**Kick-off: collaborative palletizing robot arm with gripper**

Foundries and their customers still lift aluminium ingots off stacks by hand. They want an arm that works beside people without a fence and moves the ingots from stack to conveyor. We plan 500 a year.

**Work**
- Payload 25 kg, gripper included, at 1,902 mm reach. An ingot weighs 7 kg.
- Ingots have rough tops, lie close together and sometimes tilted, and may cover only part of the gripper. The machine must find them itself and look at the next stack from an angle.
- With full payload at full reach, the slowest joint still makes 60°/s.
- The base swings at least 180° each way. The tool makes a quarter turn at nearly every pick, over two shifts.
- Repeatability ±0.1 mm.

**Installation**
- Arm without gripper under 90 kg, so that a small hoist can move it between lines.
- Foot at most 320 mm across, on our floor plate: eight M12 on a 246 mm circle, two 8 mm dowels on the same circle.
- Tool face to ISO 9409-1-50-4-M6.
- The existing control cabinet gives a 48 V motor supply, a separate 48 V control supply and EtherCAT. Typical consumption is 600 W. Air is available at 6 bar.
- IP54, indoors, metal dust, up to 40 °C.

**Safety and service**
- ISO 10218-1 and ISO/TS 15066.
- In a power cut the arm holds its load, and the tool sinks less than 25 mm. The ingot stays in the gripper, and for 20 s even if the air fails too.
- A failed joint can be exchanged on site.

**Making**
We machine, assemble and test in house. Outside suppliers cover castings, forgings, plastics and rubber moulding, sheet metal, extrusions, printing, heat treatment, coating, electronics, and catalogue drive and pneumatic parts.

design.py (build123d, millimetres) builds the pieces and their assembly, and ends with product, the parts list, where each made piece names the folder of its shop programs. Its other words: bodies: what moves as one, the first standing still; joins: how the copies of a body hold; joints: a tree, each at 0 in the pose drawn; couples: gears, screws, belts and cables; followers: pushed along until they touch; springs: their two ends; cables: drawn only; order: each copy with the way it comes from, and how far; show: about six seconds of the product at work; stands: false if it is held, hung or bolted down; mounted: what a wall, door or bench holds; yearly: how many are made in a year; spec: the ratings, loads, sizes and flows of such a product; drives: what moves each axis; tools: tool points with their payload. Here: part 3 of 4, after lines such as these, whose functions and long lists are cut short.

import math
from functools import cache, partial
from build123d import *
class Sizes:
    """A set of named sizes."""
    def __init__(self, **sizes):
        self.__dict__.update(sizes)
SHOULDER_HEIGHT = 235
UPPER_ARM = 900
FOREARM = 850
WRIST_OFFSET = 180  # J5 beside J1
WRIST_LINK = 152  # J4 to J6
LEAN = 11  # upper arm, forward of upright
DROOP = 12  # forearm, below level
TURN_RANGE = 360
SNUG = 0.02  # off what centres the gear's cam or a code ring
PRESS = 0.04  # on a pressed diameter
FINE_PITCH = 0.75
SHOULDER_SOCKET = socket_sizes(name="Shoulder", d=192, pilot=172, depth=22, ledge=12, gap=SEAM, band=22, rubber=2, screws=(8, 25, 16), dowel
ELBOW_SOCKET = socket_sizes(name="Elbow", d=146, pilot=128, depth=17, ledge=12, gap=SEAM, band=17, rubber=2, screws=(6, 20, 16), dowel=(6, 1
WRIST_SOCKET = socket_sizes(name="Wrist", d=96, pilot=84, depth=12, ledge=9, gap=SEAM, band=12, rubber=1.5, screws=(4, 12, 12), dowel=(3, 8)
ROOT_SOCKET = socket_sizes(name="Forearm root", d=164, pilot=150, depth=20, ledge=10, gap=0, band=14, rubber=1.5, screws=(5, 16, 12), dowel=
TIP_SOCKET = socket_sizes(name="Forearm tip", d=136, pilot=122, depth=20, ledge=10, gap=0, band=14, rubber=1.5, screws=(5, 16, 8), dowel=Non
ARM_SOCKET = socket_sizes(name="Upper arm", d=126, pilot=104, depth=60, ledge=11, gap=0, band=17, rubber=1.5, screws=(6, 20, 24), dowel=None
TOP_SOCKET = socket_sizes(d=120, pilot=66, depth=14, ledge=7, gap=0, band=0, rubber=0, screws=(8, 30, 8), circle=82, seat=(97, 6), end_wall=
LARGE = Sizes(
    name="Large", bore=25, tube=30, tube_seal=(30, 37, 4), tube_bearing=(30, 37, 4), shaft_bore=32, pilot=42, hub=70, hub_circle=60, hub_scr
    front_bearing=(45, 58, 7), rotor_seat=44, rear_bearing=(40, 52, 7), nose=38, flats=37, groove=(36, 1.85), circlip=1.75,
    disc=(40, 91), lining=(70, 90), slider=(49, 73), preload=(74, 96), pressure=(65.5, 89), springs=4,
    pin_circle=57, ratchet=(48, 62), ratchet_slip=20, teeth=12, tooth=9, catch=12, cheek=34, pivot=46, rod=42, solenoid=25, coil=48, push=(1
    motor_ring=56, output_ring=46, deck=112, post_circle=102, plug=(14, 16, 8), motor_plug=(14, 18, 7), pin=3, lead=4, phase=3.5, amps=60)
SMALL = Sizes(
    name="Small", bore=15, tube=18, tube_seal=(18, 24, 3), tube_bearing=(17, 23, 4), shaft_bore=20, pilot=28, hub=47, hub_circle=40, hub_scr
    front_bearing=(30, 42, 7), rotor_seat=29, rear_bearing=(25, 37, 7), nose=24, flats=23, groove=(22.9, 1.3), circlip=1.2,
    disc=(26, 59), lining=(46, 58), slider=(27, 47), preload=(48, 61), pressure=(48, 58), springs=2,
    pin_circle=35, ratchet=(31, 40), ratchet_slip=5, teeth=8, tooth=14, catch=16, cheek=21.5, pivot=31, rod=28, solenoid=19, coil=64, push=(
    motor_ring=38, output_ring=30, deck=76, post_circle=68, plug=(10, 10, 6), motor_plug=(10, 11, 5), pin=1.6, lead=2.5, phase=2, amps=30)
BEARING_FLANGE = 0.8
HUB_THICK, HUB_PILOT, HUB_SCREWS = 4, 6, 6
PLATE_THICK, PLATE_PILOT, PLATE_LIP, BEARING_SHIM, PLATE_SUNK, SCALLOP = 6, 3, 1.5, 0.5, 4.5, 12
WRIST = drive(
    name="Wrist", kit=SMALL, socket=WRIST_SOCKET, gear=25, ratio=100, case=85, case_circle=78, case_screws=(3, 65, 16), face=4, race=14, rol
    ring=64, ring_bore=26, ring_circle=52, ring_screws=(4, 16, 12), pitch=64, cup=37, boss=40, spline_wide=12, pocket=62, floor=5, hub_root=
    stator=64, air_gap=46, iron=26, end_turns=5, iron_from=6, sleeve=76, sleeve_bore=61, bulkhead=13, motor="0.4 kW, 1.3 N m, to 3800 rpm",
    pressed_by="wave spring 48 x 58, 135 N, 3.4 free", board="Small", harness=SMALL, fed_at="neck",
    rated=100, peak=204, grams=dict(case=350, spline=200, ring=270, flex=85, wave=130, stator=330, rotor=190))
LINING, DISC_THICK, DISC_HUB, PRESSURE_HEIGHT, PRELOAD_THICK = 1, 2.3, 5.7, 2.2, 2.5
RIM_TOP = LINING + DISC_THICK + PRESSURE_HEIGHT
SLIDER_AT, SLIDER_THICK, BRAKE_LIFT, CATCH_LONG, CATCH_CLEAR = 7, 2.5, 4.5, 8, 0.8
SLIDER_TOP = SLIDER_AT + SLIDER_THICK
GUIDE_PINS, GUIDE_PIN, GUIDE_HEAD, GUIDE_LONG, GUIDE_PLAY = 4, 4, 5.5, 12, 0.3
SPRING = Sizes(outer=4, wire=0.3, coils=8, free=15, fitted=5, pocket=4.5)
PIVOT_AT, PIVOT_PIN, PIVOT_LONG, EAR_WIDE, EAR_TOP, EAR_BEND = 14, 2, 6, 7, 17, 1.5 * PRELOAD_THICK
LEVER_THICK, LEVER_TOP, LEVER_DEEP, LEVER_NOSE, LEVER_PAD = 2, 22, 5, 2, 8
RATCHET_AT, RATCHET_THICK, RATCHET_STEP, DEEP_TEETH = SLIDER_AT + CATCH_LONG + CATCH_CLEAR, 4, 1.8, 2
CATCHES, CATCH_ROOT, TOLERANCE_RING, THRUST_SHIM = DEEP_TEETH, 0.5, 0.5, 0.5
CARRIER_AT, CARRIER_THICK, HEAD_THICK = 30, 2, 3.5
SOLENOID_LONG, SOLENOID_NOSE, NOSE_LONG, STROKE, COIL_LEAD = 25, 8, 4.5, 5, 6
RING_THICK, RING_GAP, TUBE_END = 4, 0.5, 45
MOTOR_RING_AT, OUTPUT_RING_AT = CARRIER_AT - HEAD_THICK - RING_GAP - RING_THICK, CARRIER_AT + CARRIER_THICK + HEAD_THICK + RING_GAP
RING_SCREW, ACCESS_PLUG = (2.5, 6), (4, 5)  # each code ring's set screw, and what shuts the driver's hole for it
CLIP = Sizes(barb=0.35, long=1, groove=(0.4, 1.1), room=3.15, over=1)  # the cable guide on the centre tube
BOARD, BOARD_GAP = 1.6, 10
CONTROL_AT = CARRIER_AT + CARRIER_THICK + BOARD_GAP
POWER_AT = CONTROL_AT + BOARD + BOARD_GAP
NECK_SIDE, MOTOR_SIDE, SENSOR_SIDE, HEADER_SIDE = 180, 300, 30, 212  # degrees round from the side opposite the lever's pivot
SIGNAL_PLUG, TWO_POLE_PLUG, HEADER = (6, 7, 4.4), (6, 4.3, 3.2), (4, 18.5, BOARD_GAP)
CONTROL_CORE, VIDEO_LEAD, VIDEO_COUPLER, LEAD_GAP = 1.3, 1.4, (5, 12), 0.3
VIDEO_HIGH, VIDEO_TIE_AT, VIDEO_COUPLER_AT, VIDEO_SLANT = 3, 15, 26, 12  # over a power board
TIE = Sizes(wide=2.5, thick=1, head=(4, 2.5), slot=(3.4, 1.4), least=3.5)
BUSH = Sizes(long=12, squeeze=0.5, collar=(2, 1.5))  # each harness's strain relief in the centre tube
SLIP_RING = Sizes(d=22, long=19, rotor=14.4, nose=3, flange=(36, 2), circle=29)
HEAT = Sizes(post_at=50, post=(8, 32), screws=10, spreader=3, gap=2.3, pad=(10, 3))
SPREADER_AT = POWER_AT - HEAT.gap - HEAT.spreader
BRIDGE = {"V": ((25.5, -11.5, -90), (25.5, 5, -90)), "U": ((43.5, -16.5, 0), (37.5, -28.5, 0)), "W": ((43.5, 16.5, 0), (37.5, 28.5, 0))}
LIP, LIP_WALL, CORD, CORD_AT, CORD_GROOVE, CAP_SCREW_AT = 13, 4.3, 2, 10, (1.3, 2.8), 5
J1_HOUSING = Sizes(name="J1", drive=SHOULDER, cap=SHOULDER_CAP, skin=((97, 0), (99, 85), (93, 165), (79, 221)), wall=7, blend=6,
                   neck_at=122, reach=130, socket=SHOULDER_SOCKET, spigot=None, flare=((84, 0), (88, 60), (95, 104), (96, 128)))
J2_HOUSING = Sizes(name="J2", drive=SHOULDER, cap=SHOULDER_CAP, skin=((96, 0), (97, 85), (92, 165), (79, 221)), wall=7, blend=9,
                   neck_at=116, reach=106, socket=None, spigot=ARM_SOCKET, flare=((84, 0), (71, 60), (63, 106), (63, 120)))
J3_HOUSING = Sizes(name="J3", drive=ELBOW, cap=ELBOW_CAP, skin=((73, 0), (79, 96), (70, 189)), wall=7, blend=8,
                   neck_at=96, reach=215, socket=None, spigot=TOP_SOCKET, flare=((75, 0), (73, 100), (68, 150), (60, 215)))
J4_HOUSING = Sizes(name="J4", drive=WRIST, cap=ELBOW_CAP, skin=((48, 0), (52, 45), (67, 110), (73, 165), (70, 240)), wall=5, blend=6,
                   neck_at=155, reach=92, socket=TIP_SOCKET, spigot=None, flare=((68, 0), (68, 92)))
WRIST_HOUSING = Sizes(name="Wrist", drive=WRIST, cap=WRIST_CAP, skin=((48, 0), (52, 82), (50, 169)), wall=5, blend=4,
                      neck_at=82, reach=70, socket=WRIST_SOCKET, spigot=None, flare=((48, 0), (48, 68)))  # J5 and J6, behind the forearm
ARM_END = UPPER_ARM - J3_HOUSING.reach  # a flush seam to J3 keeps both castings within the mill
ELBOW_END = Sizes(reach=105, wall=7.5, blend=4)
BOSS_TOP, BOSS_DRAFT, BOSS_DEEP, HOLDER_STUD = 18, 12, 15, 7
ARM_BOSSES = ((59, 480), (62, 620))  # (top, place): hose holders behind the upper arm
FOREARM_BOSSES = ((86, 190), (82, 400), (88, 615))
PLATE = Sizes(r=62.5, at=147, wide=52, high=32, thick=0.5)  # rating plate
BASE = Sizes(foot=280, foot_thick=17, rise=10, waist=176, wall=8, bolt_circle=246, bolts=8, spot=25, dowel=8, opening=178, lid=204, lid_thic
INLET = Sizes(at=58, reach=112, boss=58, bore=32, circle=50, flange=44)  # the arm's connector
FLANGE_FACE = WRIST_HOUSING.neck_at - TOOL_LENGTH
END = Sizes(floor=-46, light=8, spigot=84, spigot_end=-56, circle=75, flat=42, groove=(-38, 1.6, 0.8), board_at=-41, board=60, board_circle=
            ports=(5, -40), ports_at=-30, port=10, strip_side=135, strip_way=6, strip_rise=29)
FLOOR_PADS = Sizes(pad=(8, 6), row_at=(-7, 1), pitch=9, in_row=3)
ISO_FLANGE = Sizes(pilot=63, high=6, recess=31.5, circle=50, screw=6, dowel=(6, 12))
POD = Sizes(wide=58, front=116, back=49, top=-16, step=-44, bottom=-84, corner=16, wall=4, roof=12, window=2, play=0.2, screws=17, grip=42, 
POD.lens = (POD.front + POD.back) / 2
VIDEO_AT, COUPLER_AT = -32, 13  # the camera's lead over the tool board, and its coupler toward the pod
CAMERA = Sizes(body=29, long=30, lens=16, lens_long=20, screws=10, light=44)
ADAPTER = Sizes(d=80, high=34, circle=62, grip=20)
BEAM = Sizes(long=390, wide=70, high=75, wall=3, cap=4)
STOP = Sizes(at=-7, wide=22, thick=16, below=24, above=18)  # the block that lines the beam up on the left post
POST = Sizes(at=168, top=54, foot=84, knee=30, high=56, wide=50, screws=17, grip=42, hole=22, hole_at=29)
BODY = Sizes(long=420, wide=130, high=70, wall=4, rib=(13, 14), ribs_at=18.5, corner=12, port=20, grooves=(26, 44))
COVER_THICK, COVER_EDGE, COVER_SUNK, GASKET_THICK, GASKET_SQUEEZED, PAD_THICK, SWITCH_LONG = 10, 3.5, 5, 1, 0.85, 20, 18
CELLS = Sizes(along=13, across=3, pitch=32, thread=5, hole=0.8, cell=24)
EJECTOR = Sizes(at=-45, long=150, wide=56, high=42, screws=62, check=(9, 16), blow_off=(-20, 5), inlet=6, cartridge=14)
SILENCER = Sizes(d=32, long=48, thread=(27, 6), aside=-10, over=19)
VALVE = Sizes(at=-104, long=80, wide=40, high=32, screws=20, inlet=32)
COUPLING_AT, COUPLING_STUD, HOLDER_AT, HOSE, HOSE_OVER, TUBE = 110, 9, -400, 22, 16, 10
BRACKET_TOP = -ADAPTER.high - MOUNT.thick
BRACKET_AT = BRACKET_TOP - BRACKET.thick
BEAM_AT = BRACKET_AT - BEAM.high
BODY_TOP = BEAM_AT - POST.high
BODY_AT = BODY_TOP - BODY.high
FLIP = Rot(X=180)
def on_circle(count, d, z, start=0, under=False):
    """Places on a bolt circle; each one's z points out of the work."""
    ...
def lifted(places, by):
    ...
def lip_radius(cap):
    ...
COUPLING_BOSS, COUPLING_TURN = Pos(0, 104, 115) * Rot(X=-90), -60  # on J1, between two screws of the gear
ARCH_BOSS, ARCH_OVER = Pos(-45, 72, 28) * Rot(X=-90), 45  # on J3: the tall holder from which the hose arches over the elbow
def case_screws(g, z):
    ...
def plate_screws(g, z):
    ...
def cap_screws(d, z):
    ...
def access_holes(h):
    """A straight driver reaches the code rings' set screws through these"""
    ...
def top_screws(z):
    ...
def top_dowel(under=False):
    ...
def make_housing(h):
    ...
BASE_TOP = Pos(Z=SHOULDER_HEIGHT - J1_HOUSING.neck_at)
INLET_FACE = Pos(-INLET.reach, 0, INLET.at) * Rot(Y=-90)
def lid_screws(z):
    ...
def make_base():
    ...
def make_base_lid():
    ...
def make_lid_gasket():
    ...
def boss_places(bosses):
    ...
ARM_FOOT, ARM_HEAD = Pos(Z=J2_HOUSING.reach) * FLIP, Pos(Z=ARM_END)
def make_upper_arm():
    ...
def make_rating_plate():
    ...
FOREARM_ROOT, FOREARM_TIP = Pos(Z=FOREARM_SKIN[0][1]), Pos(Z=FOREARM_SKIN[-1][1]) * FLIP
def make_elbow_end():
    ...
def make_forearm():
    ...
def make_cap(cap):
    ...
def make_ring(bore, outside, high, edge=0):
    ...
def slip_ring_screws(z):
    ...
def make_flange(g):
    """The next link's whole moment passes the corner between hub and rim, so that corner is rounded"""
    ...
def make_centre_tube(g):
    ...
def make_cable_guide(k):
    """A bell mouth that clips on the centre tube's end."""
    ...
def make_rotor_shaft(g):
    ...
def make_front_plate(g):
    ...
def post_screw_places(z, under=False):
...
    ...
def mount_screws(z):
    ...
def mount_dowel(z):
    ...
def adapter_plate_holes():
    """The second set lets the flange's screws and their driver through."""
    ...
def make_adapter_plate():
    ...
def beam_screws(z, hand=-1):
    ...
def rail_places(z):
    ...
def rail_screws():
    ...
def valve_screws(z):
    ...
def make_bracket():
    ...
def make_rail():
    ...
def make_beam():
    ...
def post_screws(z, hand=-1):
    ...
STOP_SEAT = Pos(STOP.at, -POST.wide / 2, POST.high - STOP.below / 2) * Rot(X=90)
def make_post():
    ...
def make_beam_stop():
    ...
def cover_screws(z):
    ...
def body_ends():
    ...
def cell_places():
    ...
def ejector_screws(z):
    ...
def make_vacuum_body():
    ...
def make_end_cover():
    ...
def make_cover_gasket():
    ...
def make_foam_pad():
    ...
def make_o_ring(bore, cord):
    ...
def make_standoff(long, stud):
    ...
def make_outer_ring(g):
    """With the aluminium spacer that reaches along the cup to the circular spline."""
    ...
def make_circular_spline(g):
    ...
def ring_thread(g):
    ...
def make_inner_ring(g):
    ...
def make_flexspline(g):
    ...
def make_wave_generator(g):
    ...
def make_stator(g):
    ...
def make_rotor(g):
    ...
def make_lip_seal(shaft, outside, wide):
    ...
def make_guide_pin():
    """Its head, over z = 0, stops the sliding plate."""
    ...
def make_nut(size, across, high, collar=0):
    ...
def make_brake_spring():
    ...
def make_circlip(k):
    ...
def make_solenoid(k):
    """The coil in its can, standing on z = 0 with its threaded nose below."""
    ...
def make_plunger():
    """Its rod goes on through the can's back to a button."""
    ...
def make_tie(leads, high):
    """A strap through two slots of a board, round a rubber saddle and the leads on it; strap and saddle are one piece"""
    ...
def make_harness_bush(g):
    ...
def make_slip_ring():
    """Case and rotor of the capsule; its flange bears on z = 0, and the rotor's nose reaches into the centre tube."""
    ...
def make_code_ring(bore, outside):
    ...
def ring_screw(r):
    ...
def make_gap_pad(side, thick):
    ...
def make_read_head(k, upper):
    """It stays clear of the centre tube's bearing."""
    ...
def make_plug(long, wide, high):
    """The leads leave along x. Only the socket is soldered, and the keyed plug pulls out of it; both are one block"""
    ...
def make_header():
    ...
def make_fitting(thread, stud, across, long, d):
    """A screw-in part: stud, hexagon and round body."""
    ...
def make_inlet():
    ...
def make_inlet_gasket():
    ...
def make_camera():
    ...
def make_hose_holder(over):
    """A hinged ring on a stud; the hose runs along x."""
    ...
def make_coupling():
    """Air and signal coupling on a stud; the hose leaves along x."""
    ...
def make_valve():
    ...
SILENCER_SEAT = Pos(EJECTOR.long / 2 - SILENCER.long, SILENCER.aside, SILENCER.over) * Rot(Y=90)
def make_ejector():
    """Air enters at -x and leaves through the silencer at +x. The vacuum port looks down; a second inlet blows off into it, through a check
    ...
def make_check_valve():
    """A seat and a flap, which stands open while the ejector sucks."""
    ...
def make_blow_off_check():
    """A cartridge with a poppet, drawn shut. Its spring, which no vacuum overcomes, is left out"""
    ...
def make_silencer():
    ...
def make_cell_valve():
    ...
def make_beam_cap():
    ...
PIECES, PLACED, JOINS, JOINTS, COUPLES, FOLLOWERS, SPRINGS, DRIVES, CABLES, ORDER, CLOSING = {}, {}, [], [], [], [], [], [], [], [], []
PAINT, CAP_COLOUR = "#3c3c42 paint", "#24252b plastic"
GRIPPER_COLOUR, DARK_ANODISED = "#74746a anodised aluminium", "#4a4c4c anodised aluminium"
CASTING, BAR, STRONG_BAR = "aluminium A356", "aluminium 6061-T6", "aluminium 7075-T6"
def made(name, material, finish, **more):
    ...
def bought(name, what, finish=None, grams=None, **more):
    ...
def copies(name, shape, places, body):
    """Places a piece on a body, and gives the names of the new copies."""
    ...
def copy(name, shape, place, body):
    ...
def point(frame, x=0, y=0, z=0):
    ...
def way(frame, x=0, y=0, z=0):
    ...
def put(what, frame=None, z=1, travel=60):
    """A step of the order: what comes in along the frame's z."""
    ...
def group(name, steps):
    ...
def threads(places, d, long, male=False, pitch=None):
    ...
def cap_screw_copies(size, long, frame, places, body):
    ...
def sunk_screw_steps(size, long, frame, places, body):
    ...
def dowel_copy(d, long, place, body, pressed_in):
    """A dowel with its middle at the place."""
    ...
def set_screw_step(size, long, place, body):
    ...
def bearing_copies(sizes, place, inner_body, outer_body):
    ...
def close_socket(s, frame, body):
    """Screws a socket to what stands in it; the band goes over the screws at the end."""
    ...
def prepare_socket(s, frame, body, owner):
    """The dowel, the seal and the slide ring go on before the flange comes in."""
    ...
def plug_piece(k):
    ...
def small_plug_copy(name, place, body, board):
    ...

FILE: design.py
# ---------------------------------------------------------------- a joint, from its output to its cap

def fit_gear(j):
    """Reducer, rotor shaft, front plate and rotor, built up on the bench."""
    g, k, at = j.g, j.g.kit, lambda z: j.frame * Pos(Z=z)
    # A stock long-cup set, which its maker houses with the output bearing; the cup has neither teeth nor screws
    # J1's crossed rollers (141 pitch, 52 kN dynamic, 90 kN static) are allowed 1180 N m of tilt while they run; the stretched arm with 25 kg gives 940.
    unit = f"strain wave reducer, high-torque long-cup set size {g.gear}, {g.ratio}:1, housed with a sealed crossed roller output bearing of {g.ring} pitch"
    ring_taps = threads(on_circle(g.ring_screws[2], g.ring_circle, g.face, under=True), g.ring_screws[0], ring_thread(g))
    hub_taps = threads(on_circle(HUB_SCREWS, k.hub_circle, g.wave_end), k.hub_screw, g.wave_end - g.spline[0])
    reducer = [copy(bought(f"{g.name} roller outer ring", unit, "steel", g.grams["case"]), make_outer_ring(g), j.frame, j.body),
               copy(bought(f"{g.name} circular spline", unit, "blackened steel", g.grams["spline"]), make_circular_spline(g), j.frame, j.body),
               copy(bought(f"{g.name} roller inner ring", unit, "steel", g.grams["ring"], threads=ring_taps), make_inner_ring(g), j.socket, j.output),
               copy(bought(f"{g.name} flexspline", unit, "steel", g.grams["flex"]), make_flexspline(g), j.socket, j.output),
               copy(bought(f"{g.name} wave generator", unit, "steel", g.grams["wave"], threads=hub_taps), make_wave_generator(g), j.frame, j.fast)]
    j.shaft = copy(made(f"{g.name} rotor shaft", "alloy steel 42CrMo4", "steel"), make_rotor_shaft(g), j.deck * Pos(Z=-g.deck) * Rot(Z=SENSOR_SIDE + 90), j.fast)
    # Flange sealant on the faces of front plate and circular spline keeps the grease in
    plate = copy(made(f"{g.name} front plate", BAR, "aluminium"), make_front_plate(g), j.frame, j.body)
    inner, outer = (copy(bought("Lip seal {}x{}".format(*sizes), "radial shaft lip seal {} x {} x {}, NBR".format(*sizes), "black rubber", 3, material="rubber NBR"), make_lip_seal(*sizes), at(z), body)
                    for sizes, z, body in ((k.tube_seal, g.wave_end - HUB_PILOT, j.fast), (k.seal, g.seal_at, j.body)))
    bearing = bearing_copies(k.front_bearing, at(g.bearing_at), j.fast, j.body)
    j.rotor = copy(bought(f"{g.name} rotor", j.motor, "blackened steel", g.grams["rotor"]), make_rotor(g), j.frame, j.fast)
    screws = cap_screw_copies(k.hub_screw, 12, j.frame, on_circle(HUB_SCREWS, k.hub_circle, g.wave_end + HUB_THICK), j.fast)
    JOINS.extend([[inner, j.shaft, "press"], [outer, plate, "press"], [bearing[0], j.shaft, "press"], [bearing[1], plate, "press"], [j.rotor, j.shaft, "glue"]])
    COUPLES.append({"follows": j.fast, "drive": j.name, "ratio": g.ratio if j.body == j.moves else -g.ratio, "between": [reducer[4], reducer[3]], "unit": True})
    shaft = group(f"{j.name} shaft", [put(j.shaft), put(inner, j.frame, -1)])
    sealed = group(f"{j.name} front plate", [put(plate), put(outer, j.frame, -1)])
    return group(f"{j.name} gear", [put(reducer), put(shaft, j.frame), *(put(what, j.frame, travel=g.deck) for what in (screws, sealed, bearing, j.rotor))])


def fit_flange(j):
    g = j.g
    # Flange sealant on its face to the inner ring keeps the grease in
    flange = copy(made(f"{g.name} flange", STRONG_BAR, DARK_ANODISED), make_flange(g), j.socket, j.output)
    j.tube = copy(made(f"{g.name} centre tube", "structural steel S355", "chrome"), make_centre_tube(g), j.socket, j.output)
    JOINS.append([j.tube, flange, "press"])
    return group(f"{j.name} flange", [put(flange), put(j.tube, j.frame)])


def fit_brake(j):
    """Drawn released: the solenoid holds the lever and the sliding plate down. Without current the springs lift the catches between the ratchet's teeth.

    They lift them at 100 m/s2, so through the ratchet's step in the 6.7 ms between two deep teeth at top speed.
    From rest the motor turns by one tooth at most, which is 0.19 degrees at J2 and J3.
    """
    k, at = j.g.kit, lambda z: j.deck * Pos(Z=z)
    catch, rocker = f"{j.name} catch", f"{j.name} lever"
    disc = copy(made(f"{k.name} friction disc", "steel C45", "steel"), make_friction_disc(k), at(LINING), j.body)
    lining = copy(bought(f"{k.name} friction lining", "moulded friction lining {} x {} x 1, friction 0.4".format(*k.lining), "#5a4a3a plastic", k.lining[0] // 15),
                  make_ring(*k.lining, LINING), j.deck, j.body)
    wave = copy(bought(f"{j.g.name} pressure spring", f"{j.g.pressed_by} and {PRESSURE_HEIGHT} fitted", "steel", 36 if k is LARGE else 4, material="spring steel"),
                make_ring(*k.pressure, PRESSURE_HEIGHT), at(LINING + DISC_THICK), j.body)
    seats = [j.deck * place for place in brake_springs(k, SLIDER_AT - SPRING.fitted)]
    preload = copy(made(f"{k.name} preload plate", "structural steel S355", "zinc steel"), make_preload_plate(k), at(RIM_TOP), j.body)
    springs = copies(made("Brake spring", "spring steel", "steel"), make_brake_spring(), seats, j.body)
    slider = copy(made(f"{k.name} sliding plate", "alloy steel 42CrMo4", "blackened steel"), make_sliding_plate(k), at(SLIDER_AT), catch)
    guides = copies(bought("Guide pin", f"hardened headed dowel {GUIDE_PIN} m6 x {GUIDE_LONG}", "steel", 1.4), make_guide_pin(),
                    [j.deck * place for place in guide_pins(k, SLIDER_TOP + BRAKE_LIFT)], j.body)
    j.lever = copy(made(f"{k.name} brake lever", "steel DC01", "zinc steel"), make_lever(k), j.deck, rocker)
    across = at(PIVOT_AT) * Pos(-k.pivot, 0) * Rot(X=90)
    sides = [across * side * Pos(Z=k.cheek + LEVER_THICK - PIVOT_LONG / 2) for side in (Pos(), FLIP)]
    pivots = [put(dowel_copy(PIVOT_PIN, PIVOT_LONG, side, j.body, preload), side, travel=20) for side in sides]
    JOINS.extend([[lining, disc, "glue"], *([guide, disc, "press"] for guide in guides)])
    JOINTS.extend([{"name": catch, "type": "slide", "on": j.body, "moves": catch, "at": point(at(SLIDER_AT)), "axis": way(j.deck, z=1), "range": [0, BRAKE_LIFT]},
                   {"name": rocker, "type": "hinge", "on": j.body, "moves": rocker, "at": point(across), "axis": way(across, z=1), "range": [0, math.degrees(BRAKE_LIFT / k.pivot)]}])
    j.follows = {"joint": catch, "between": [slider, j.lever], "toward": 1}
    SPRINGS.extend({"copy": name, "from": [j.body, point(seat)], "to": [catch, point(seat, z=SPRING.fitted)]} for name, seat in zip(springs, seats))
    return group(f"{j.name} brake", [put(lining), *(put(what, j.frame) for what in (disc, wave, preload, springs, slider, guides, j.lever)), *pivots])


def fit_ratchet(j):
    """The ratchet sits on a tolerance ring, which slips for the milliseconds in which the disc comes up to speed. So the catches meet only the ratchet's own 1 J."""
    k, at = j.g.kit, lambda z: j.deck * Pos(Z=RATCHET_AT + z)
    bore, shim_size = k.nose + 2 * TOLERANCE_RING, (k.nose, k.nose + 6, THRUST_SHIM)
    shim = copy(bought(f"Thrust shim {k.nose}", "shim ring {} x {} x {}".format(*shim_size), "steel", 1), make_ring(k.nose + 0.1, *shim_size[1:]), at(-THRUST_SHIM), j.fast)
    ring = copy(bought(f"Tolerance ring {k.nose}", f"tolerance ring {k.nose} x {bore:g} x {RATCHET_THICK}, waves squeezed 0.1, slips at {k.ratchet_slip} N m", "steel", 0.5),
                make_ring(k.nose - SNUG - PRESS, bore + PRESS, RATCHET_THICK, 0.15), at(0), j.fast)
    ratchet = copy(made(f"{k.name} ratchet", "steel C45", "blackened steel"), make_ratchet(k), at(0), j.fast)
    circlip = copy(bought(f"Circlip {k.nose}", f"circlip DIN 471 {k.nose} x {k.circlip}", "blackened steel", k.nose // 9, material="spring steel", flexible=True),
                   make_circlip(k), at(RATCHET_THICK), j.fast)
    JOINS.extend([[ring, j.shaft, "press"], [ratchet, ring, "press"]])
    return [shim, ring, ratchet, circlip]


def fit_code_ring(j, name, what, bore, outside, seat, z, body):
    """The ring slides on its seat until a gauge gives the read head's gap, and its set screw then holds it."""
    place, (size, long) = j.deck * Pos(Z=z), RING_SCREW
    piece = bought(f"{j.g.kit.name} {name} encoder ring", f"{what} {bore} x {outside}, hub with set screw", "blackened steel", outside // 2,
                   threads=threads([ring_screw(outside / 2)], size, (outside - bore) / 2))
    return [put(copy(piece, make_code_ring(bore, outside), place, body), j.frame, travel=j.clear), set_screw_step(size, long, place * ring_screw(seat / 2 + long), body)]

def fit_heat_path(j, plate):
    """Gives the rear plate with the post on it, and the steps that add spreader and gap pads. The metal faces meet in thermal paste."""
    post = copy(made("Heat post", BAR, "aluminium"), make_heat_post(), j.deck * Rot(Z=MOTOR_SIDE) * Pos(HEAT.post_at, 0, RIM_TOP), j.body)
    spreader = copy(made("Heat spreader", BAR, "aluminium"), make_heat_spreader(), j.deck * Pos(Z=SPREADER_AT), j.body)
    pads = copies(bought("Gap pad", "insulating thermal pad {0} x {0} x {1}, 6 W/m K".format(*HEAT.pad), "grey rubber", 0.8, material="silicone"), make_gap_pad(*HEAT.pad),
                  [j.deck * Pos(Z=POWER_AT - HEAT.gap) * place for phase in BRIDGE for place in transistor_places(phase)], j.body)
    JOINS.extend([pad, spreader, "glue"] for pad in pads)
    return (group(f"{j.name} rear plate", [put(plate), put(post, j.frame), *sunk_screw_steps(3, 20, j.deck, post_foot_screws(j.g), j.body)]),
            [put(spreader, j.frame), *sunk_screw_steps(3, 8, j.deck, post_screw_places(POWER_AT - HEAT.gap), j.body), put(pads, j.frame)])


def fit_carrier(j):
    """The plate that carries both read heads and the brake's solenoid. Its bearing centres it on the centre tube, and steadies the tube once the standoffs are tight."""
    k, at, top, rod = j.g.kit, lambda z: j.deck * Pos(Z=z), CARRIER_AT + CARRIER_THICK, f"{j.name} brake"
    carrier = copy(made(f"{k.name} sensor carrier", "steel DC01", "zinc steel"), make_carrier(k), at(CARRIER_AT), j.body)
    lower = copy(bought(f"{k.name} motor encoder head", "magnetic encoder read head, 17 bit, 5 V, with 3.3 V signals", "green plastic", 2, threads=threads(head_screws(k, HEAD_THICK), 2, HEAD_THICK)),
                 make_read_head(k, False), at(CARRIER_AT - HEAD_THICK), j.body)
    upper = copy(bought(f"{k.name} output encoder head", "absolute multi-turn magnetic encoder read head, 20 bit, 5 V, with 3.3 V signals", "green plastic", 2), make_read_head(k, True), at(top), j.body)
    bearing = bearing_copies(k.tube_bearing, at(top + BEARING_FLANGE - k.tube_bearing[2]), j.output, j.body)
    JOINS.append([bearing[1], carrier, "glue"])
    screws = cap_screw_copies(2, 8, j.deck, head_screws(k, top + HEAD_THICK), j.body)
    # At 70 degrees the coil still pulls in with 0.7 of this force, 1.5 times what springs, friction and weights ask.
    # With the cap off, a thumb on the plunger's button releases the brake without any current.
    what = (f"tubular push solenoid {k.solenoid} x {SOLENOID_LONG} with release button, {k.coil} ohms, "
            f"pulls in over {BRAKE_LIFT} mm with {k.push[0]} N on 48 V for 0.1 s, holds {k.push[1]} N at 1 W")
    seat = j.deck * solenoid_place(k, top)
    nut = copy(bought("Solenoid nut", "panel nut M8 x 0.75", "zinc steel", 0.6, threads=threads([Pos(Z=2)], SOLENOID_NOSE, 2, pitch=FINE_PITCH)),
               make_nut(SOLENOID_NOSE, 10, 2), j.deck * solenoid_place(k, CARRIER_AT) * FLIP, j.body)
    solenoid = [copy(bought(f"{k.name} solenoid", what, "zinc steel", k.solenoid ** 2 // 9, threads=threads([Pos()], SOLENOID_NOSE, NOSE_LONG, True, FINE_PITCH)), make_solenoid(k), seat, j.body),
                copy(bought(f"{k.name} solenoid plunger", what, "steel", 7), make_plunger(), seat, rod)]
    # the coil holds its plunger only while current flows
    JOINTS.append({"name": rod, "type": "slide", "on": j.body, "moves": rod, "at": point(seat), "axis": way(seat, z=1), "range": [0, BRAKE_LIFT], "holds_by": solenoid})
    FOLLOWERS.extend([{"joint": f"{j.name} lever", "between": [j.lever, solenoid[1]], "toward": 1}, j.follows])
    return group(f"{j.name} carrier", [put(lower), *(put(what, j.frame) for what in (carrier, bearing, upper, screws, solenoid)), put(nut, j.frame, -1)])


def fit_boards(j):
    k, control_at, power_at = j.g.kit, j.deck * Pos(Z=CONTROL_AT), j.deck * Pos(Z=POWER_AT)
    control = copy(made(f"{k.name} control board", "FR4", "green plastic"), make_control_board(k), control_at, j.body)
    header = copy(bought("Stacking header", "board-to-board header and socket, 2 x 14 at 1.27 mm, pins 0.4 square", "black plastic", 1), make_header(), control_at * header_place(k), j.body)
    power = j.power = copy(made(f"{j.g.board} power board", "FR4", "green plastic"), make_power_board(j.g), power_at, j.body)
    # the motor's plug is wider and flatter than those of the bus, so neither goes into the other's socket
    outlet = bought(f"{k.name} motor plug", f"keyed right-angle plug and socket, three poles of 60 V {k.amps} A", "black plastic", k.amps // 10)
    plugs = [*(copy(plug_piece(kit), make_plug(*kit.plug), power_at * place, j.body) for kit, place in bus_plugs(j.g)), copy(outlet, make_plug(*k.motor_plug), power_at * motor_plug(k), j.body)]
    JOINS.extend([[header, control, "solder"], *([plug, power, "solder"] for plug in plugs)])
    signals = [small_plug_copy(name, control_at * place, j.body, control) for name, place in zip(("Signal plug", "Signal plug", "Two-pole plug"), signal_plugs(k))]
    return (group(f"{j.name} control", [put(control), put([header, *signals], j.frame)]),
            group(f"{j.name} power", [put(power), put(plugs, j.frame)]))


def coupler_copy(place, body):
    """A video coupler with its middle at the place, along its x."""
    piece = bought("Video coupler", "screw-locked in-line coaxial plug and jack, SSMC, sleeved", "black plastic", 2)
    return copy(piece, make_ring(VIDEO_LEAD, *VIDEO_COUPLER, 0.3), place * Rot(Y=90) * Pos(Z=-VIDEO_COUPLER[1] / 2), body)


def fit_harness(j):
    """Each module has its own harness, pushed in from the output, plug first. Its loose single leads twist between the bush in the centre tube and the ties on the power board.

    J6 turns at every pick and has the shortest tube, so it has a slip ring instead, whose rotor the leads take along.
    """
    g, floor, power_at = j.g, j.socket * Pos(Z=-j.g.floor), j.deck * Pos(Z=POWER_AT)
    if j.output == "tool":
        unit, (case, rotor) = "capsule slip ring 22 x 19: three rings of 48 V 2 A, four for 100 Mbit/s Ethernet, one coaxial channel", make_slip_ring()
        outlet = [[copy(bought("Slip ring case", unit, "black plastic", 14), case, floor, j.output), copy(bought("Slip ring rotor", unit, "black plastic", 8), rotor, floor, j.body)],
                  cap_screw_copies(2, 6, floor, slip_ring_screws(-SLIP_RING.flange[1]), j.output)]
    else:
        piece = bought(f"{g.name} harness bush", f"strain relief for a bore of {g.kit.bore}, moulded on the harness", "black rubber", g.kit.bore // 4, material="rubber NBR")
        outlet = [copy(piece, make_harness_bush(g), floor, j.output)]
        JOINS.append([outlet[0], j.tube, "press"])
    straps = [copy(bought(name, f"cable tie {TIE.wide} x 100 with rubber saddle", "white plastic", 0.5, material="PA6"), make_tie(leads, high), power_at * place, j.body)
              for name, (place, leads, high) in zip((f"{g.harness.name} harness tie", "Video lead tie"), ties(g))]
    JOINS.extend([strap, j.power, "tie"] for strap in straps)
    coupler = coupler_copy(power_at * video_run(g, VIDEO_COUPLER_AT) * Pos(Z=VIDEO_HIGH), j.body)
    return [*(put(what, j.frame, -1) for what in outlet), {"put": straps, "in_place": "tied"}, put(coupler, j.frame, travel=j.clear)]


def standoff_copies(j, long, stud, z):
    piece = bought(f"Standoff {long:g}", f"hexagon standoff M3 x {long:g}, male and female, steel", "zinc steel", round(long / 6),
                   threads=threads([Pos()], 3, stud, male=True) + threads([Pos(Z=long)], 3, 6))
    return copies(piece, make_standoff(long, stud), [j.deck * place for place in on_circle(3, j.g.kit.post_circle, z)], j.body)


def joint(name, h, frame, socket, on, moves, carried, speed, limits):
    """One axis. frame: the housing's place; socket: that of the link which takes the flange; carried: the housing turns with the moving link."""
    g, k, cap = h.drive, h.drive.kit, h.cap
    j = Sizes(name=name, h=h, g=g, frame=frame, socket=socket, moves=moves, body=moves if carried else on, output=on if carried else moves, fast=f"{name} rotor",
              clear=h.skin[-1][1] + 2 * LIP, deck=frame * Pos(Z=g.deck) * Rot(Z=-NECK_SIDE), motor=f"frameless brushless servo motor {g.stator} x {g.iron}, 48 V, {g.motor}")
    at, axis = lambda z: j.deck * Pos(Z=z), {"type": "hinge", "at": point(frame, z=h.neck_at), "axis": way(frame, z=1)}
    JOINTS.extend([{"name": name, "on": on, "moves": moves, "range": limits, **axis}, {"name": j.fast, "on": j.body, "moves": j.fast, **axis}])
    j.housing = copy(made(f"{h.name} housing", CASTING, PAINT), make_housing(h), frame, j.body)
    stator = copy(bought(f"{g.name} stator", j.motor, "copper", g.grams["stator"]), make_stator(g), frame, j.body)
    gear, flange, brake, carrier, (control, power) = fit_gear(j), fit_flange(j), fit_brake(j), fit_carrier(j), fit_boards(j)
    bearing = bearing_copies(k.rear_bearing, frame * Pos(Z=g.rear_bearing_at), j.fast, j.body)
    seat = k.rear_bearing[1]
    shim = copy(bought(f"Bearing shim {seat}", f"shim ring {seat - 5} x {seat}, picked for 0.05 of end play", "steel", 1), make_ring(seat - 5, seat - 0.2, BEARING_SHIM),
                at(-PLATE_LIP - BEARING_SHIM), j.body)
    plate = copy(made(f"{g.name} rear plate", BAR, DARK_ANODISED), make_rear_plate(g), j.deck, j.body)
    plate, heat_path = fit_heat_path(j, plate) if k is LARGE else (plate, [])  # the small bridge loses only 1 W
    guide = copy(made(f"{k.name} cable guide", "acetal (POM)", "white plastic"), make_cable_guide(k), at(OUTPUT_RING_AT + RING_THICK + CLIP.over), j.output)
    JOINS.extend([[stator, j.housing, "glue"], [bearing[0], j.shaft, "press"], [guide, j.tube, "snap"]])
    DRIVES.append({"joint": name, "by": [stator, j.rotor], "rated": g.rated, "peak": g.peak, "speed": speed, "brake": True})
    from_front = [stator, gear, cap_screw_copies(*g.case_screws[:2], frame, case_screws(g, g.face), j.body),
                  flange, cap_screw_copies(*g.ring_screws[:2], socket, on_circle(g.ring_screws[2], g.ring_circle, -g.floor, under=True), j.output)]
    lower = lambda *parts: [put(what, frame, 1, j.clear) for what in parts]
    from_rear = [*lower(bearing, shim, plate, cap_screw_copies(3, 12, j.deck, plate_screws(g, RIM_TOP - PLATE_SUNK), j.body),
                        brake, standoff_copies(j, CARRIER_AT - RIM_TOP - PRELOAD_THICK, 8, RIM_TOP + PRELOAD_THICK), *fit_ratchet(j)),
                 *fit_code_ring(j, "motor", "magnetic code ring", k.nose, k.motor_ring, k.flats, MOTOR_RING_AT, j.fast),
                 *lower(carrier, standoff_copies(j, BOARD_GAP, 6, CARRIER_AT + CARRIER_THICK)),
                 *fit_code_ring(j, "output", "absolute magnetic code ring", k.tube_bearing[0], k.output_ring, k.tube_bearing[0] - SNUG, OUTPUT_RING_AT, j.output),
                 *lower(guide, control, standoff_copies(j, BOARD_GAP, 6, CONTROL_AT + BOARD)), *heat_path,
                 *lower(power, cap_screw_copies(3, 6, j.deck, on_circle(3, k.post_circle, POWER_AT + BOARD), j.body))]
    plugs = [set_screw_step(*ACCESS_PLUG, frame * place, j.body) for place in lifted(access_holes(h), -0.5)]
    j.module = group(f"{name} module", [put(j.housing), *(put(what, frame, -1, j.clear) for what in from_front), *from_rear, *plugs, *fit_harness(j)])
    rear = frame * Pos(Z=h.skin[-1][1])
    bore = math.floor(2 * (lip_radius(cap) - CORD_GROOVE[0]))
    seal = copy(bought(f"{cap.name} cap O-ring", f"ORING {bore}x{CORD}"), make_o_ring(bore, CORD), rear * Pos(Z=CORD_AT), j.body)
    lid = copy(made(f"{cap.name} cap", "PC-ABS", CAP_COLOUR), make_cap(cap), rear, j.body)
    CLOSING.extend([put(seal, frame, travel=20), put(lid, frame, travel=30), *sunk_screw_steps(3, cap.screw, rear, cap_screws(cap.d, 0), j.body)])
    return j


# ---------------------------------------------------------------- the arm

def placed_at(origin, x, z):
    return Plane(origin, x_dir=x, z_dir=z).location


def about(pose, travel=TURN_RANGE):
    return [-travel - pose, travel - pose]


RIGHT, AWAY, UP = Vector(1, 0, 0), Vector(0, 1, 0), Vector(0, 0, 1)
ALONG_ARM, ALONG_FOREARM = UP.rotate(Axis.Y, -LEAN), UP.rotate(Axis.Y, -90 - DROOP)
J1_AT = BASE_TOP * Rot(Z=-90)
J2_AT = placed_at(UP * SHOULDER_HEIGHT - AWAY * J1_HOUSING.reach, ALONG_ARM, -AWAY)
ARM_AT = J2_AT * Pos(Z=J2_HOUSING.neck_at) * Rot(Y=90)
J3_AT = placed_at(ARM_AT.position + ALONG_ARM * UPPER_ARM + AWAY * J3_HOUSING.neck_at, -ALONG_ARM, -AWAY)
ELBOW_AT = placed_at(J3_AT.position + AWAY * ELBOW_END.reach, -AWAY, ALONG_FOREARM)
FOREARM_AT = placed_at(ELBOW_AT.position, ALONG_FOREARM.cross(AWAY), ALONG_FOREARM)
J4_AT = placed_at(ELBOW_AT.position + ALONG_FOREARM * FOREARM + AWAY * J4_HOUSING.neck_at, -ALONG_FOREARM, -AWAY)
WRIST_CENTRE = Vector(J4_AT.position.X, WRIST_OFFSET, J4_AT.position.Z)
J5_AT = placed_at(WRIST_CENTRE - RIGHT * WRIST_HOUSING.neck_at, -AWAY, RIGHT)
TOOL_AT = Pos(WRIST_CENTRE - RIGHT * WRIST_LINK - UP * WRIST_HOUSING.neck_at)
GRIPPER_AT = TOOL_AT * Pos(Z=FLANGE_FACE)


def fit_base():
    base = copy(made("Base", CASTING, PAINT), make_base(), Pos(), "base")
    inlet_at, lid_at = INLET_FACE * Pos(Z=GASKET_SQUEEZED), BASE.recess - GASKET_SQUEEZED - BASE.lid_thick
    inlet = copy(bought("Base connector", "sealed M40 hybrid panel connector: 48 V 70 A, control supply 3 A, EtherCAT, and coaxial video", "black plastic", 160), make_inlet(), inlet_at, "base")
    washer = copy(bought("Connector gasket", "flange gasket for an M40 panel connector", "black rubber", 1, material="rubber NBR"), make_inlet_gasket(), INLET_FACE, "base")
    gasket = copy(made("Base lid gasket", "rubber NBR", "black rubber"), make_lid_gasket(), Pos(Z=BASE.recess - GASKET_THICK), "base")
    lid = copy(made("Base lid", "aluminium 5052-H32", "aluminium"), make_base_lid(), Pos(Z=lid_at), "base")
    ORDER.extend([put(base), *(put(what, INLET_FACE) for what in (washer, inlet, cap_screw_copies(4, 12, inlet_at, on_circle(4, INLET.circle, 4, 45), "base"))),
                  *(put(what, FLIP) for what in (gasket, lid, cap_screw_copies(4, 8, Pos(), lid_screws(lid_at), "base"))),
                  *prepare_socket(SHOULDER_SOCKET, J1.socket, "base", base), put(J1.module, J1.socket), *close_socket(SHOULDER_SOCKET, J1.socket, "base")])


def holder_steps(frame, places, body, name="Hose holder", over=HOSE_OVER):
    piece = bought(name, f"hinged conduit holder for {HOSE} mm, {over} high, M6 stud", "black plastic", 8 + over // 4, threads=threads([Pos()], 6, HOLDER_STUD, male=True))
    return [put(copy(piece, make_hose_holder(over), frame * place, body), frame * place, travel=20) for place in places]


def coupling_step(place, body):
    piece = bought("Hose coupling", "air and signal coupling, G1/4 and M8 plug, on an M8 stud", "aluminium", 70, threads=threads([Pos()], 8, COUPLING_STUD, male=True))
    return put(copy(piece, make_coupling(), place, body), place, travel=20)


def fit_links():
    ORDER.extend([*prepare_socket(SHOULDER_SOCKET, J2.socket, "shoulder", J1.housing), put(J2.module, J2.socket), *close_socket(SHOULDER_SOCKET, J2.socket, "shoulder")])

    arm, head = copy(made("Upper arm", CASTING, PAINT), make_upper_arm(), ARM_AT, "upper arm"), ARM_AT * ARM_HEAD
    with_elbow = group("upper arm with J3", [put(arm), put(dowel_copy(*TOP_SOCKET.dowel, head * top_dowel()[0], "upper arm", arm), head), put(J3.module, head),
                                             put(cap_screw_copies(*TOP_SOCKET.screws[:2], head, top_screws(-TOP_SOCKET.depth), "upper arm"), head, -1, ARM_END)])
    ORDER.extend([put(with_elbow, ARM_AT), *close_socket(ARM_SOCKET, ARM_AT * ARM_FOOT, "upper arm")])

    end = copy(made("Elbow end piece", CASTING, PAINT), make_elbow_end(), ELBOW_AT, "forearm")
    forearm = copy(made("Forearm", CASTING, PAINT), make_forearm(), FOREARM_AT, "forearm")
    elbow = group("elbow end", [put(end), *prepare_socket(ELBOW_SOCKET, J3.socket, "forearm", end)])
    ORDER.extend([put(elbow, J3.socket, -1), *close_socket(ELBOW_SOCKET, J3.socket, "forearm"),
                  put(forearm, FOREARM_AT), *close_socket(ROOT_SOCKET, FOREARM_AT * FOREARM_ROOT, "forearm"),
                  put(J4.module, FOREARM_AT), *close_socket(TIP_SOCKET, FOREARM_AT * FOREARM_TIP, "forearm")])
    JOINS.append([forearm, end, "glue"])

    for before, j in ((J4, J5), (J5, J6)):
        ready = group(f"{j.name} with its dowel", [put(j.module), *prepare_socket(WRIST_SOCKET, before.socket, j.body, j.housing)])
        ORDER.extend([put(ready, before.socket, -1), *close_socket(WRIST_SOCKET, before.socket, j.body)])

    plate_at = ARM_AT * Pos(Z=PLATE.at) * Rot(Z=180 - math.degrees(PLATE.wide / PLATE.r) / 2)
    plate = copy(made("Rating plate", "aluminium 5052-H32", "aluminium"), make_rating_plate(), plate_at, "upper arm")
    JOINS.append([plate, arm, "glue"])
    CLOSING.extend([put(plate, J2_AT), *holder_steps(ARM_AT, boss_places(ARM_BOSSES), "upper arm"), *holder_steps(FOREARM_AT, boss_places(FOREARM_BOSSES[:2]), "forearm"),
                    *holder_steps(J3_AT, [ARCH_BOSS], "upper arm", "Tall hose holder", ARCH_OVER), coupling_step(J1_AT * COUPLING_BOSS * Rot(Z=COUPLING_TURN), "shoulder")])


def fit_end_module():
    at, board_at = lambda z: TOOL_AT * Pos(Z=z), TOOL_AT * Pos(Z=END.board_at)
    module = copy(made("End module", BAR, GRIPPER_COLOUR), make_end_module(), TOOL_AT, "tool")
    spacers = copies(bought("Board spacer", "nylon spacer 3.2 x 6 x 5", "white plastic", 0.1), make_ring(3.2, 6, END.board_at - END.floor),
                     [TOOL_AT * place for place in on_circle(3, END.board_circle, END.floor, 60)], "tool")
    pads = copies(bought("Tool board gap pad", "soft insulating thermal pad {0} x {0} x {1}, 6 W/m K".format(*FLOOR_PADS.pad), "grey rubber", 1, material="silicone"),
                  make_gap_pad(*FLOOR_PADS.pad), [TOOL_AT * place for place in floor_pads()], "tool")
    board = copy(made("Tool board", "FR4", "green plastic"), make_tool_board(), board_at, "tool")
    plug = copy(plug_piece(SMALL), make_plug(*SMALL.plug), board_at * TOOL_FEED, "tool")
    signals = [small_plug_copy(name, board_at * place, "tool", board) for name, place in zip(("Signal plug", "Signal plug", "Pod plug", "Two-pole plug"), tool_plugs())]
    port = bought("Tool port", "M8 round panel socket on an M10 x 0.75 body, four poles, 24 V 1.5 A", "steel", 8, threads=threads([Pos()], END.port, 9, True, FINE_PITCH))
    # the strip is wrapped round the spigot on its own adhesive; a closed ring
    strip = copy(bought("Light strip", "flexible LED strip, green, 24 V 1 W", "#19e08c plastic", 3), make_ring(END.spigot, END.spigot + 3, END.light - 2), at(END.floor - END.light + 1), "tool")
    light = copy(made("Light ring", "PC", "#35d6a0 plastic"), make_light_ring(), at(END.floor - END.light + GASKET_SQUEEZED), "tool")
    gaskets = copies(made("Light ring gasket", "rubber NBR", "black rubber"), make_light_gasket(),
                     [at(z - GASKET_THICK) for z in (END.floor, END.floor - END.light + GASKET_SQUEEZED)], "tool")
    flange = copy(made("Tool flange", BAR, DARK_ANODISED), make_tool_flange(), TOOL_AT, "tool")
    JOINS.extend([[plug, board, "solder"], [strip, module, "glue"], *([pad, module, "glue"] for pad in pads)])
    fitted = group("tool board", [put(board), put([plug, *signals], TOOL_AT)])

    pod = copy(made("Camera pod", BAR, PAINT), make_camera_pod(), TOOL_AT, "tool")
    camera = copy(bought("Camera", "5 megapixel autofocus colour camera with a coaxial video link, 24 V 2 W", "black plastic", 45, threads=threads([Pos(Y=-POD.lens) * place for place in camera_screws(0)], 3, 6)),
                  make_camera(), at(POD.top - POD.roof) * Pos(Y=POD.lens), "tool")
    lamp = copy(bought("Ring light", "LED ring light, white, 24 V 1 W", "white plastic", 5), make_ring(CAMERA.lens + 0.1, CAMERA.light, 3), at(POD.bottom + 6) * Pos(Y=POD.lens), "tool")
    window = copy(made("Camera window", "acrylic", "clear"), make_camera_window(), at(POD.bottom), "tool")
    button = bought("Teach button", "flat push button, 12 mm, 24 V", "steel", 6, threads=threads([Pos()], 12, 7, True, FINE_PITCH))
    side = TOOL_AT * Rot(X=-90)
    grommet = copy(bought("Cable sleeve", "silicone cable sleeve 9.5 x 12.5 x 22", "black rubber", 1, material="silicone"), make_ring(POD.sleeve, POD.grommet + 0.5, 22, 0.4),
                   at(POD.lead_at) * Pos(Y=END.flat - 10) * Rot(X=-90), "tool")
    JOINS.extend([[lamp, camera, "glue"], [window, pod, "glue"], [grommet, pod, "press"]])
    eye = group("camera pod", [put(pod), put(camera, TOOL_AT, -1), *sunk_screw_steps(3, 16, TOOL_AT, camera_screws(POD.top), "tool"),
                               *(put(copy(button, make_fitting(12, 7, 14, 3.5, 10), TOOL_AT * place, "tool"), TOOL_AT * place) for place in pod_buttons()),
                               put(lamp, TOOL_AT, -1), put(window, TOOL_AT, -1), put(grommet, side, -1)])
    coupler = coupler_copy(TOOL_AT * Rot(Z=90) * Pos(COUPLER_AT, video_side(SMALL), VIDEO_AT), "tool")
    # The strip's lead is drawn up before the board goes in. Strip, ports and pod are plugged in from above while the module lies open on the bench.
    end = group("end module", [
        put(module), *(put(what, TOOL_AT, -1) for what in (strip, gaskets[0], light, gaskets[1], flange)), *sunk_screw_steps(4, 12, TOOL_AT, tool_flange_holes()[0].places, "tool"),
        put(spacers, TOOL_AT), put(pads, TOOL_AT), put(fitted, TOOL_AT), put(cap_screw_copies(3, 12, board_at, on_circle(3, END.board_circle, BOARD, 60), "tool"), TOOL_AT),
        *(put(copy(port, make_fitting(END.port, 9, 13, 9, 9), TOOL_AT * place, "tool"), TOOL_AT * place) for place in tool_ports()),
        put(eye, side), put(cap_screw_copies(4, 50, TOOL_AT, pod_screws(END.flat + POD.grip), "tool"), side, travel=90), put(coupler, TOOL_AT),
        *prepare_socket(WRIST_SOCKET, TOOL_AT, "tool", module)])
    ORDER.extend([put(end, TOOL_AT, -1), *close_socket(WRIST_SOCKET, TOOL_AT, "tool")])

def fit_gripper():
    """The load stays on when the current fails, for the suction valve is open without it. If the air fails too, the non-return valve shuts the chamber toward the ejector,
    and a check valve toward the blow-off line, whose 2/2 valve has no exhaust either. The valves of uncovered cells are shut already: with 2 l/min past the foam, 2.9 l keep half their vacuum for 25 s.
    """
    at = lambda z, x=0: GRIPPER_AT * Pos(x, 0, z)
    body_at, ejector_at, valve_at = at(BODY_AT), at(BODY_TOP, EJECTOR.at), at(BRACKET_TOP, VALVE.at)
    body = copy(made("Vacuum body", "aluminium 6063-T6", GRIPPER_COLOUR), make_vacuum_body(), body_at, "tool")
    cell_valve = bought("Cell valve", "self-closing suction valve M5, shuts at 4 l/min", "brass", 2, threads=threads([Pos()], CELLS.thread, BODY.wall, male=True))
    steps = [put(body), put(copies(cell_valve, make_cell_valve(), [body_at * place * FLIP for place in cell_places()], "tool"), GRIPPER_AT, -1, 10)]
    fittings = [(bought("Blanking plug", "blanking plug M8 x 0.75 with seal", "steel", 6, threads=threads([Pos()], 8, 8, True, FINE_PITCH)), make_fitting(8, 8, 13, 4, 11)),
                (bought("Vacuum switch", "vacuum switch M8 x 0.75, 24 V", "black plastic", 20, threads=threads([Pos()], 8, 8, True, FINE_PITCH)), make_fitting(8, 8, 17, SWITCH_LONG, 16))]
    for end, (piece, shape) in zip(body_ends(), fittings):
        face, cover_at = body_at * end, body_at * end * Pos(Z=GASKET_SQUEEZED)
        steps += [put(copy(made("Cover gasket", "rubber NBR", "black rubber"), make_cover_gasket(), face, "tool"), face),
                  put(copy(made("End cover", BAR, DARK_ANODISED), make_end_cover(), cover_at, "tool"), face),
                  put(cap_screw_copies(5, 16, cover_at, cover_screws(COVER_THICK - COVER_SUNK), "tool"), face), put(copy(piece, shape, cover_at * Pos(Z=COVER_THICK), "tool"), face)]
    seal = copy(bought("Ejector O-ring", f"ORING {BODY.port + 4}x{CORD}"), make_o_ring(BODY.port + 4, CORD), ejector_at * Pos(Z=0.75), "tool")
    unit = "multi-stage vacuum ejector with non-return valve and silencer, 6 bar, 315 l/min"
    ejector = [copy(bought("Ejector", unit, "aluminium", 450, threads=threads([SILENCER_SEAT], SILENCER.thread[0], SILENCER.thread[1] + 3, pitch=1.5)), make_ejector(), ejector_at, "tool"),
               copy(bought("Non-return valve", unit, "black plastic", 5), make_check_valve(), ejector_at * Pos(Z=EJECTOR.check[0]), "tool"),
               copy(bought("Silencer", unit, "#8fb4d0 plastic", 25, threads=threads([Pos()], *SILENCER.thread, True, 1.5)), make_silencer(), ejector_at * SILENCER_SEAT, "tool")]
    inlet_at = ejector_at * Pos(TUBE - EJECTOR.long / 2, TUBE / 2, POST.hole_at) * Rot(Y=90)
    check = copy(bought("Blow-off check valve", "press-in cartridge check valve 6 x 14, soft seat, opens at 1.5 bar", "brass", 2), make_blow_off_check(), inlet_at, "tool")
    checked = group("ejector", [put(ejector), put(check, inlet_at, -1)])
    posts = [at(BODY_TOP) * Rot(Z=turn) * Pos(X=-POST.at) for turn in (0, 180)]
    pad = copy(made("Foam pad", "foam", "#22262e rubber"), make_foam_pad(), at(BODY_AT - PAD_THICK), "tool")
    bracket = copy(made("Gripper bracket", BAR, GRIPPER_COLOUR), make_bracket(), at(BRACKET_AT), "tool")
    beam, beam_end = copy(made("Gripper beam", "aluminium 6063-T6", GRIPPER_COLOUR), make_beam(), at(BEAM_AT), "tool"), at(BEAM_AT + BEAM.high / 2, BEAM.long / 2) * Rot(Y=90)
    cap = copy(bought("Beam cap", "push-in end cap for box section 70 x 75 x 3", "black plastic", 15, material="LDPE"), make_beam_cap(), beam_end, "tool")
    JOINS.extend([[pad, body, "glue"], [cap, beam, "press"], [ejector[1], ejector[0], "press"], [check, ejector[0], "press"]])
    upper = group("bracket", [
        put(bracket), put(dowel_copy(*ISO_FLANGE.dowel, GRIPPER_AT * mount_dowel(BRACKET_TOP), "tool", bracket), GRIPPER_AT), put(beam, GRIPPER_AT, -1),
        put(cap_screw_copies(6, 12, GRIPPER_AT, [place * FLIP for place in beam_screws(BRACKET_AT - BEAM.wall)], "tool"), GRIPPER_AT, -1, 95), put(cap, beam_end),
        put(copies(made("Bracket rail", BAR, GRIPPER_COLOUR), make_rail(), [GRIPPER_AT * place for place in rail_places(BRACKET_AT)], "tool"), GRIPPER_AT, -1),
        put(cap_screw_copies(5, 20, GRIPPER_AT, [rail * screw for rail in rail_places(BRACKET_TOP) for screw in rail_screws()], "tool"), GRIPPER_AT)])
    valve = copy(bought("Air valve", "twin 2/2 solenoid poppet valve without exhaust, suction normally open, blow-off normally closed, 24 V 2 W", "#4a4c4c plastic", 210), make_valve(), valve_at, "tool")
    stop_at, from_above = posts[0] * STOP_SEAT, lambda *parts: [put(what, GRIPPER_AT, travel=105) for what in parts]
    gripper = group("gripper", [
        *steps, *from_above(seal, checked, cap_screw_copies(5, 50, ejector_at, ejector_screws(EJECTOR.high), "tool"), copies(made("Gripper post", BAR, GRIPPER_COLOUR), make_post(), posts, "tool"),
                            cap_screw_copies(5, 50, Pos(), [post * screw for post in posts for screw in post_screws(POST.grip)], "tool")),
        put(copy(made("Beam stop", "aluminium 6063-T6", DARK_ANODISED), make_beam_stop(), stop_at, "tool"), stop_at), put(cap_screw_copies(5, 25, stop_at, [Pos(Z=STOP.thick)], "tool"), stop_at),
        *from_above(upper, cap_screw_copies(6, 16, at(BEAM_AT), beam_screws(BEAM.wall, 1), "tool"), valve, cap_screw_copies(4, 40, valve_at, valve_screws(VALVE.high), "tool")),
        coupling_step(at(BRACKET_TOP, COUPLING_AT), "tool"), *holder_steps(GRIPPER_AT, [Pos(HOLDER_AT, 0, BRACKET_TOP)], "tool"), put(pad, GRIPPER_AT, -1)])

    adapter = copy(made("Tool adapter", BAR, DARK_ANODISED), make_adapter(), GRIPPER_AT, "tool")
    pinned = group("tool adapter", [put(adapter), put(dowel_copy(*ISO_FLANGE.dowel, at(0, ISO_FLANGE.circle / 2), "tool", adapter), GRIPPER_AT),
                                    put(copy(made("Adapter plate", BAR, DARK_ANODISED), make_adapter_plate(), at(BRACKET_TOP), "tool"), GRIPPER_AT, -1),
                                    *sunk_screw_steps(6, 20, at(BRACKET_TOP), adapter_plate_holes()[0].places, "tool")])
    # the gripper comes complete with its tubes, on the adapter's pilot and a dowel
    ORDER.extend([put(pinned, GRIPPER_AT, -1), put(cap_screw_copies(6, 30, GRIPPER_AT, on_circle(4, ISO_FLANGE.circle, -ADAPTER.grip, 45, under=True), "tool"), GRIPPER_AT, -1),
                  put(gripper, GRIPPER_AT, -1), put(cap_screw_copies(6, 16, GRIPPER_AT, mount_screws(-ADAPTER.high), "tool"), GRIPPER_AT, travel=25)])


# ---------------------------------------------------------------- cables

BEND = 3.2  # in diameters
SLIP_RING_END = -WRIST.floor - SLIP_RING.long


def lead(d, finish, stations):
    """A cable through stations (body, point), with every corner rounded."""
    spots, through = [Vector(spot) for _, spot in stations], []
    runs = [(b - a).normalized() for a, b in zip(spots, spots[1:])]
    for (body, _), spot, before, after in zip(stations, spots, [runs[0], *runs], [*runs, runs[-1]]):
        half = math.radians(before.get_angle(after)) / 2
        back, inward = BEND * d * math.tan(half), BEND * d * (1 / math.cos(half) - 1)
        arc = [(spot, before + after)] if half < 0.05 else [(spot - before * back, before), (spot + (after - before).normalized() * inward, before + after), (spot + after * back, after)]
        through += [[body, [round(v, 2) for v in at], [round(v, 4) for v in heading.normalized()]] for at, heading in arc]
    CABLES.append({"d": d, "finish": finish, "through": through})


def plug_height(k):
    return POWER_AT + BOARD + k.plug[2] / 2


def past_the_boards(j, frame, side):
    """From an outward plug down beside boards and brake to the gap round the motor's sleeve; gives the stations and that gap's radius."""
    g, k = j.g, j.g.kit
    top, gap = g.deck + plug_height(k), g.sleeve / 2 + k.lead / 2 + 1
    return [(j.body, point(frame, r, side, z)) for r, z in ((plug_radius(k), top), (k.deck / 2 + k.lead / 2 + 1, top), (gap, g.deck + RIM_TOP + 3))], gap


def by_neck(j, side):
    """From a power board out through its housing's neck, behind the gear."""
    h, g, (stations, gap) = j.h, j.g, past_the_boards(j, j.frame, side)
    out = max(h.neck_at, g.shoulder + g.bulkhead + g.kit.lead + 1)
    inner = [*stations, (j.body, point(j.frame, gap, side, out))] if h.neck_at < g.deck else [stations[0], (j.body, point(j.frame, gap + 3, side, g.deck + plug_height(g.kit)))]
    return [*inner, (j.body, point(j.frame, min(h.reach - 14, gap + 45) if out == h.neck_at else gap + 22, side, out))]


def twisted(body, frame, side, start, end, turn):
    """Stations along a frame's z, on which the leads wind about each other by the turn."""
    return [(body, point(frame * Rot(Z=turn * n / 4), 0, side, start + (end - start) * n / 4)) for n in range(5)]


def down_the_tube(j, side):
    """Through the centre tube, to the bush or the slip ring at its output end."""
    top, floor = j.g.deck + TUBE_END - 10, -j.g.floor
    if j.output == "tool":
        return [(j.body, point(j.frame, 0, side, z)) for z in (top, floor + SLIP_RING.nose)]
    x, y, _ = way(j.frame.inverse() * j.socket, x=1)
    return [*twisted(j.body, j.frame, side, top, floor + 2 * BUSH.long, math.degrees(math.atan2(y, x))), *((j.output, point(j.socket, 0, side, floor + z)) for z in (BUSH.long, -5))]


def by_bore(j, side):
    """From a power board's plug, under its tie and out through the centre tube."""
    kit, plug = bus_plugs(j.g)[1]
    return [*((j.body, point(j.frame, x, side, j.g.deck + plug_height(kit))) for x in (-plug.position.X, 0)), *down_the_tube(j, side)]


def harness(k, *ways):
    """The leads from one board to the next. The first way leads away from a board; the second, if there is one, is followed backward to its own."""
    for (d, side), colour in zip(cores(k), ("red", "green", "orange", "black")):
        lead(d, f"{colour} rubber", ways[0](side) + (ways[1](side)[::-1] if ways[1:] else []))


def from_coupler(j, way_out=None):
    """The camera's lead from a joint's coupler: out through the bore, or by way_out through the neck."""
    over = lambda along: (j.body, point(j.deck * Pos(Z=POWER_AT + VIDEO_HIGH) * video_run(j.g, along)))
    if way_out:
        return [over(VIDEO_COUPLER_AT), over(j.g.kit.deck / 2 + 1.5), *way_out(j, video_side(j.g.kit))[2:]]
    return [over(VIDEO_COUPLER_AT), over(0), *down_the_tube(j, video_side(j.g.harness))]


def wire_video():
    """Each harness has its own length of coaxial lead, coupled to the next under the cap."""
    side, middle = video_side(SMALL), (-video_side(SMALL), COUPLER_AT, VIDEO_AT)
    for start, end in ((by_base(video_side(LARGE)), from_coupler(J1)), (from_coupler(J1, by_neck), from_coupler(J2)), (from_coupler(J2, by_upper_arm), from_coupler(J3, by_neck)),
                       (from_coupler(J3), from_coupler(J4, by_forearm)), (from_coupler(J4), from_coupler(J5, by_neck)), (from_coupler(J5), from_coupler(J6, by_neck)),
                       (from_coupler(J6), []), (on_tool((-side, 0, SLIP_RING_END), (-side, 0, VIDEO_AT), middle), []),
                       (on_tool(middle, (-side, COUPLER_AT + 8, VIDEO_AT), (0, END.flat - 12, VIDEO_AT), (0, POD.lens - CAMERA.body / 2, VIDEO_AT)), [])):
        lead(VIDEO_LEAD, "blue rubber", start + end[::-1])


def wire_joint(j):
    g, k = j.g, j.g.kit
    motor_side, sensor_side, plug_at = j.deck * Pos(Z=-g.deck) * Rot(Z=MOTOR_SIDE), j.deck * Rot(Z=SENSOR_SIDE), CONTROL_AT + BOARD + SIGNAL_PLUG[2] / 2
    for side, colour in ((-k.phase - 0.2, "blue"), (0, "yellow"), (k.phase + 0.2, "white")):
        stations, gap = past_the_boards(j, motor_side, side)
        lead(k.phase, f"{colour} rubber", [*stations, *((j.body, point(motor_side, r, side, g.iron_end + k.phase / 2 + 1.5)) for r in (gap, g.sleeve_bore / 2 - 0.5))])
    for side, z in ((4.5, CARRIER_AT - HEAD_THICK / 2), (-4.5, CARRIER_AT + CARRIER_THICK + HEAD_THICK / 2)):
        run = ((k.motor_ring / 2 + 7, z), (k.deck / 2 + 3, z), (k.deck / 2 + 3, plug_at), (k.deck / 2 - 4, plug_at))
        lead(1.5, "grey rubber", [(j.body, point(sensor_side, r, side, high)) for r, high in run])
    for side, colour in ((1, "red"), (-1, "black")):
        lead(1, f"{colour} rubber", [(j.body, point(j.deck * Pos(Z=plug_at - BOARD) * signal_plugs(k)[2], out, side)) for out in (COIL_LEAD, 0)])


def by_base(side):
    return [("base", (x, side, z)) for x, z in ((10 - INLET.reach, INLET.at), (0, INLET.at), (0, BASE_TOP.position.Z - 25))]


def by_upper_arm(j, side):
    return [*by_neck(j, side), *twisted("upper arm", ARM_AT, side, j.h.reach + 100, ARM_END - 40, 180)]


def by_forearm(j, side):
    return [*by_neck(j, side), ("forearm", point(j.frame, FOREARM, side, j.h.neck_at))]


def on_tool(*spots):
    return [("tool", point(TOOL_AT, *spot)) for spot in spots]


def by_tool_board(side):
    high = END.board_at + BOARD + SMALL.plug[2] / 2
    return on_tool((-side, TOOL_FEED.position.Y, high), (-side, 0, high), (-side, 0, SLIP_RING_END))
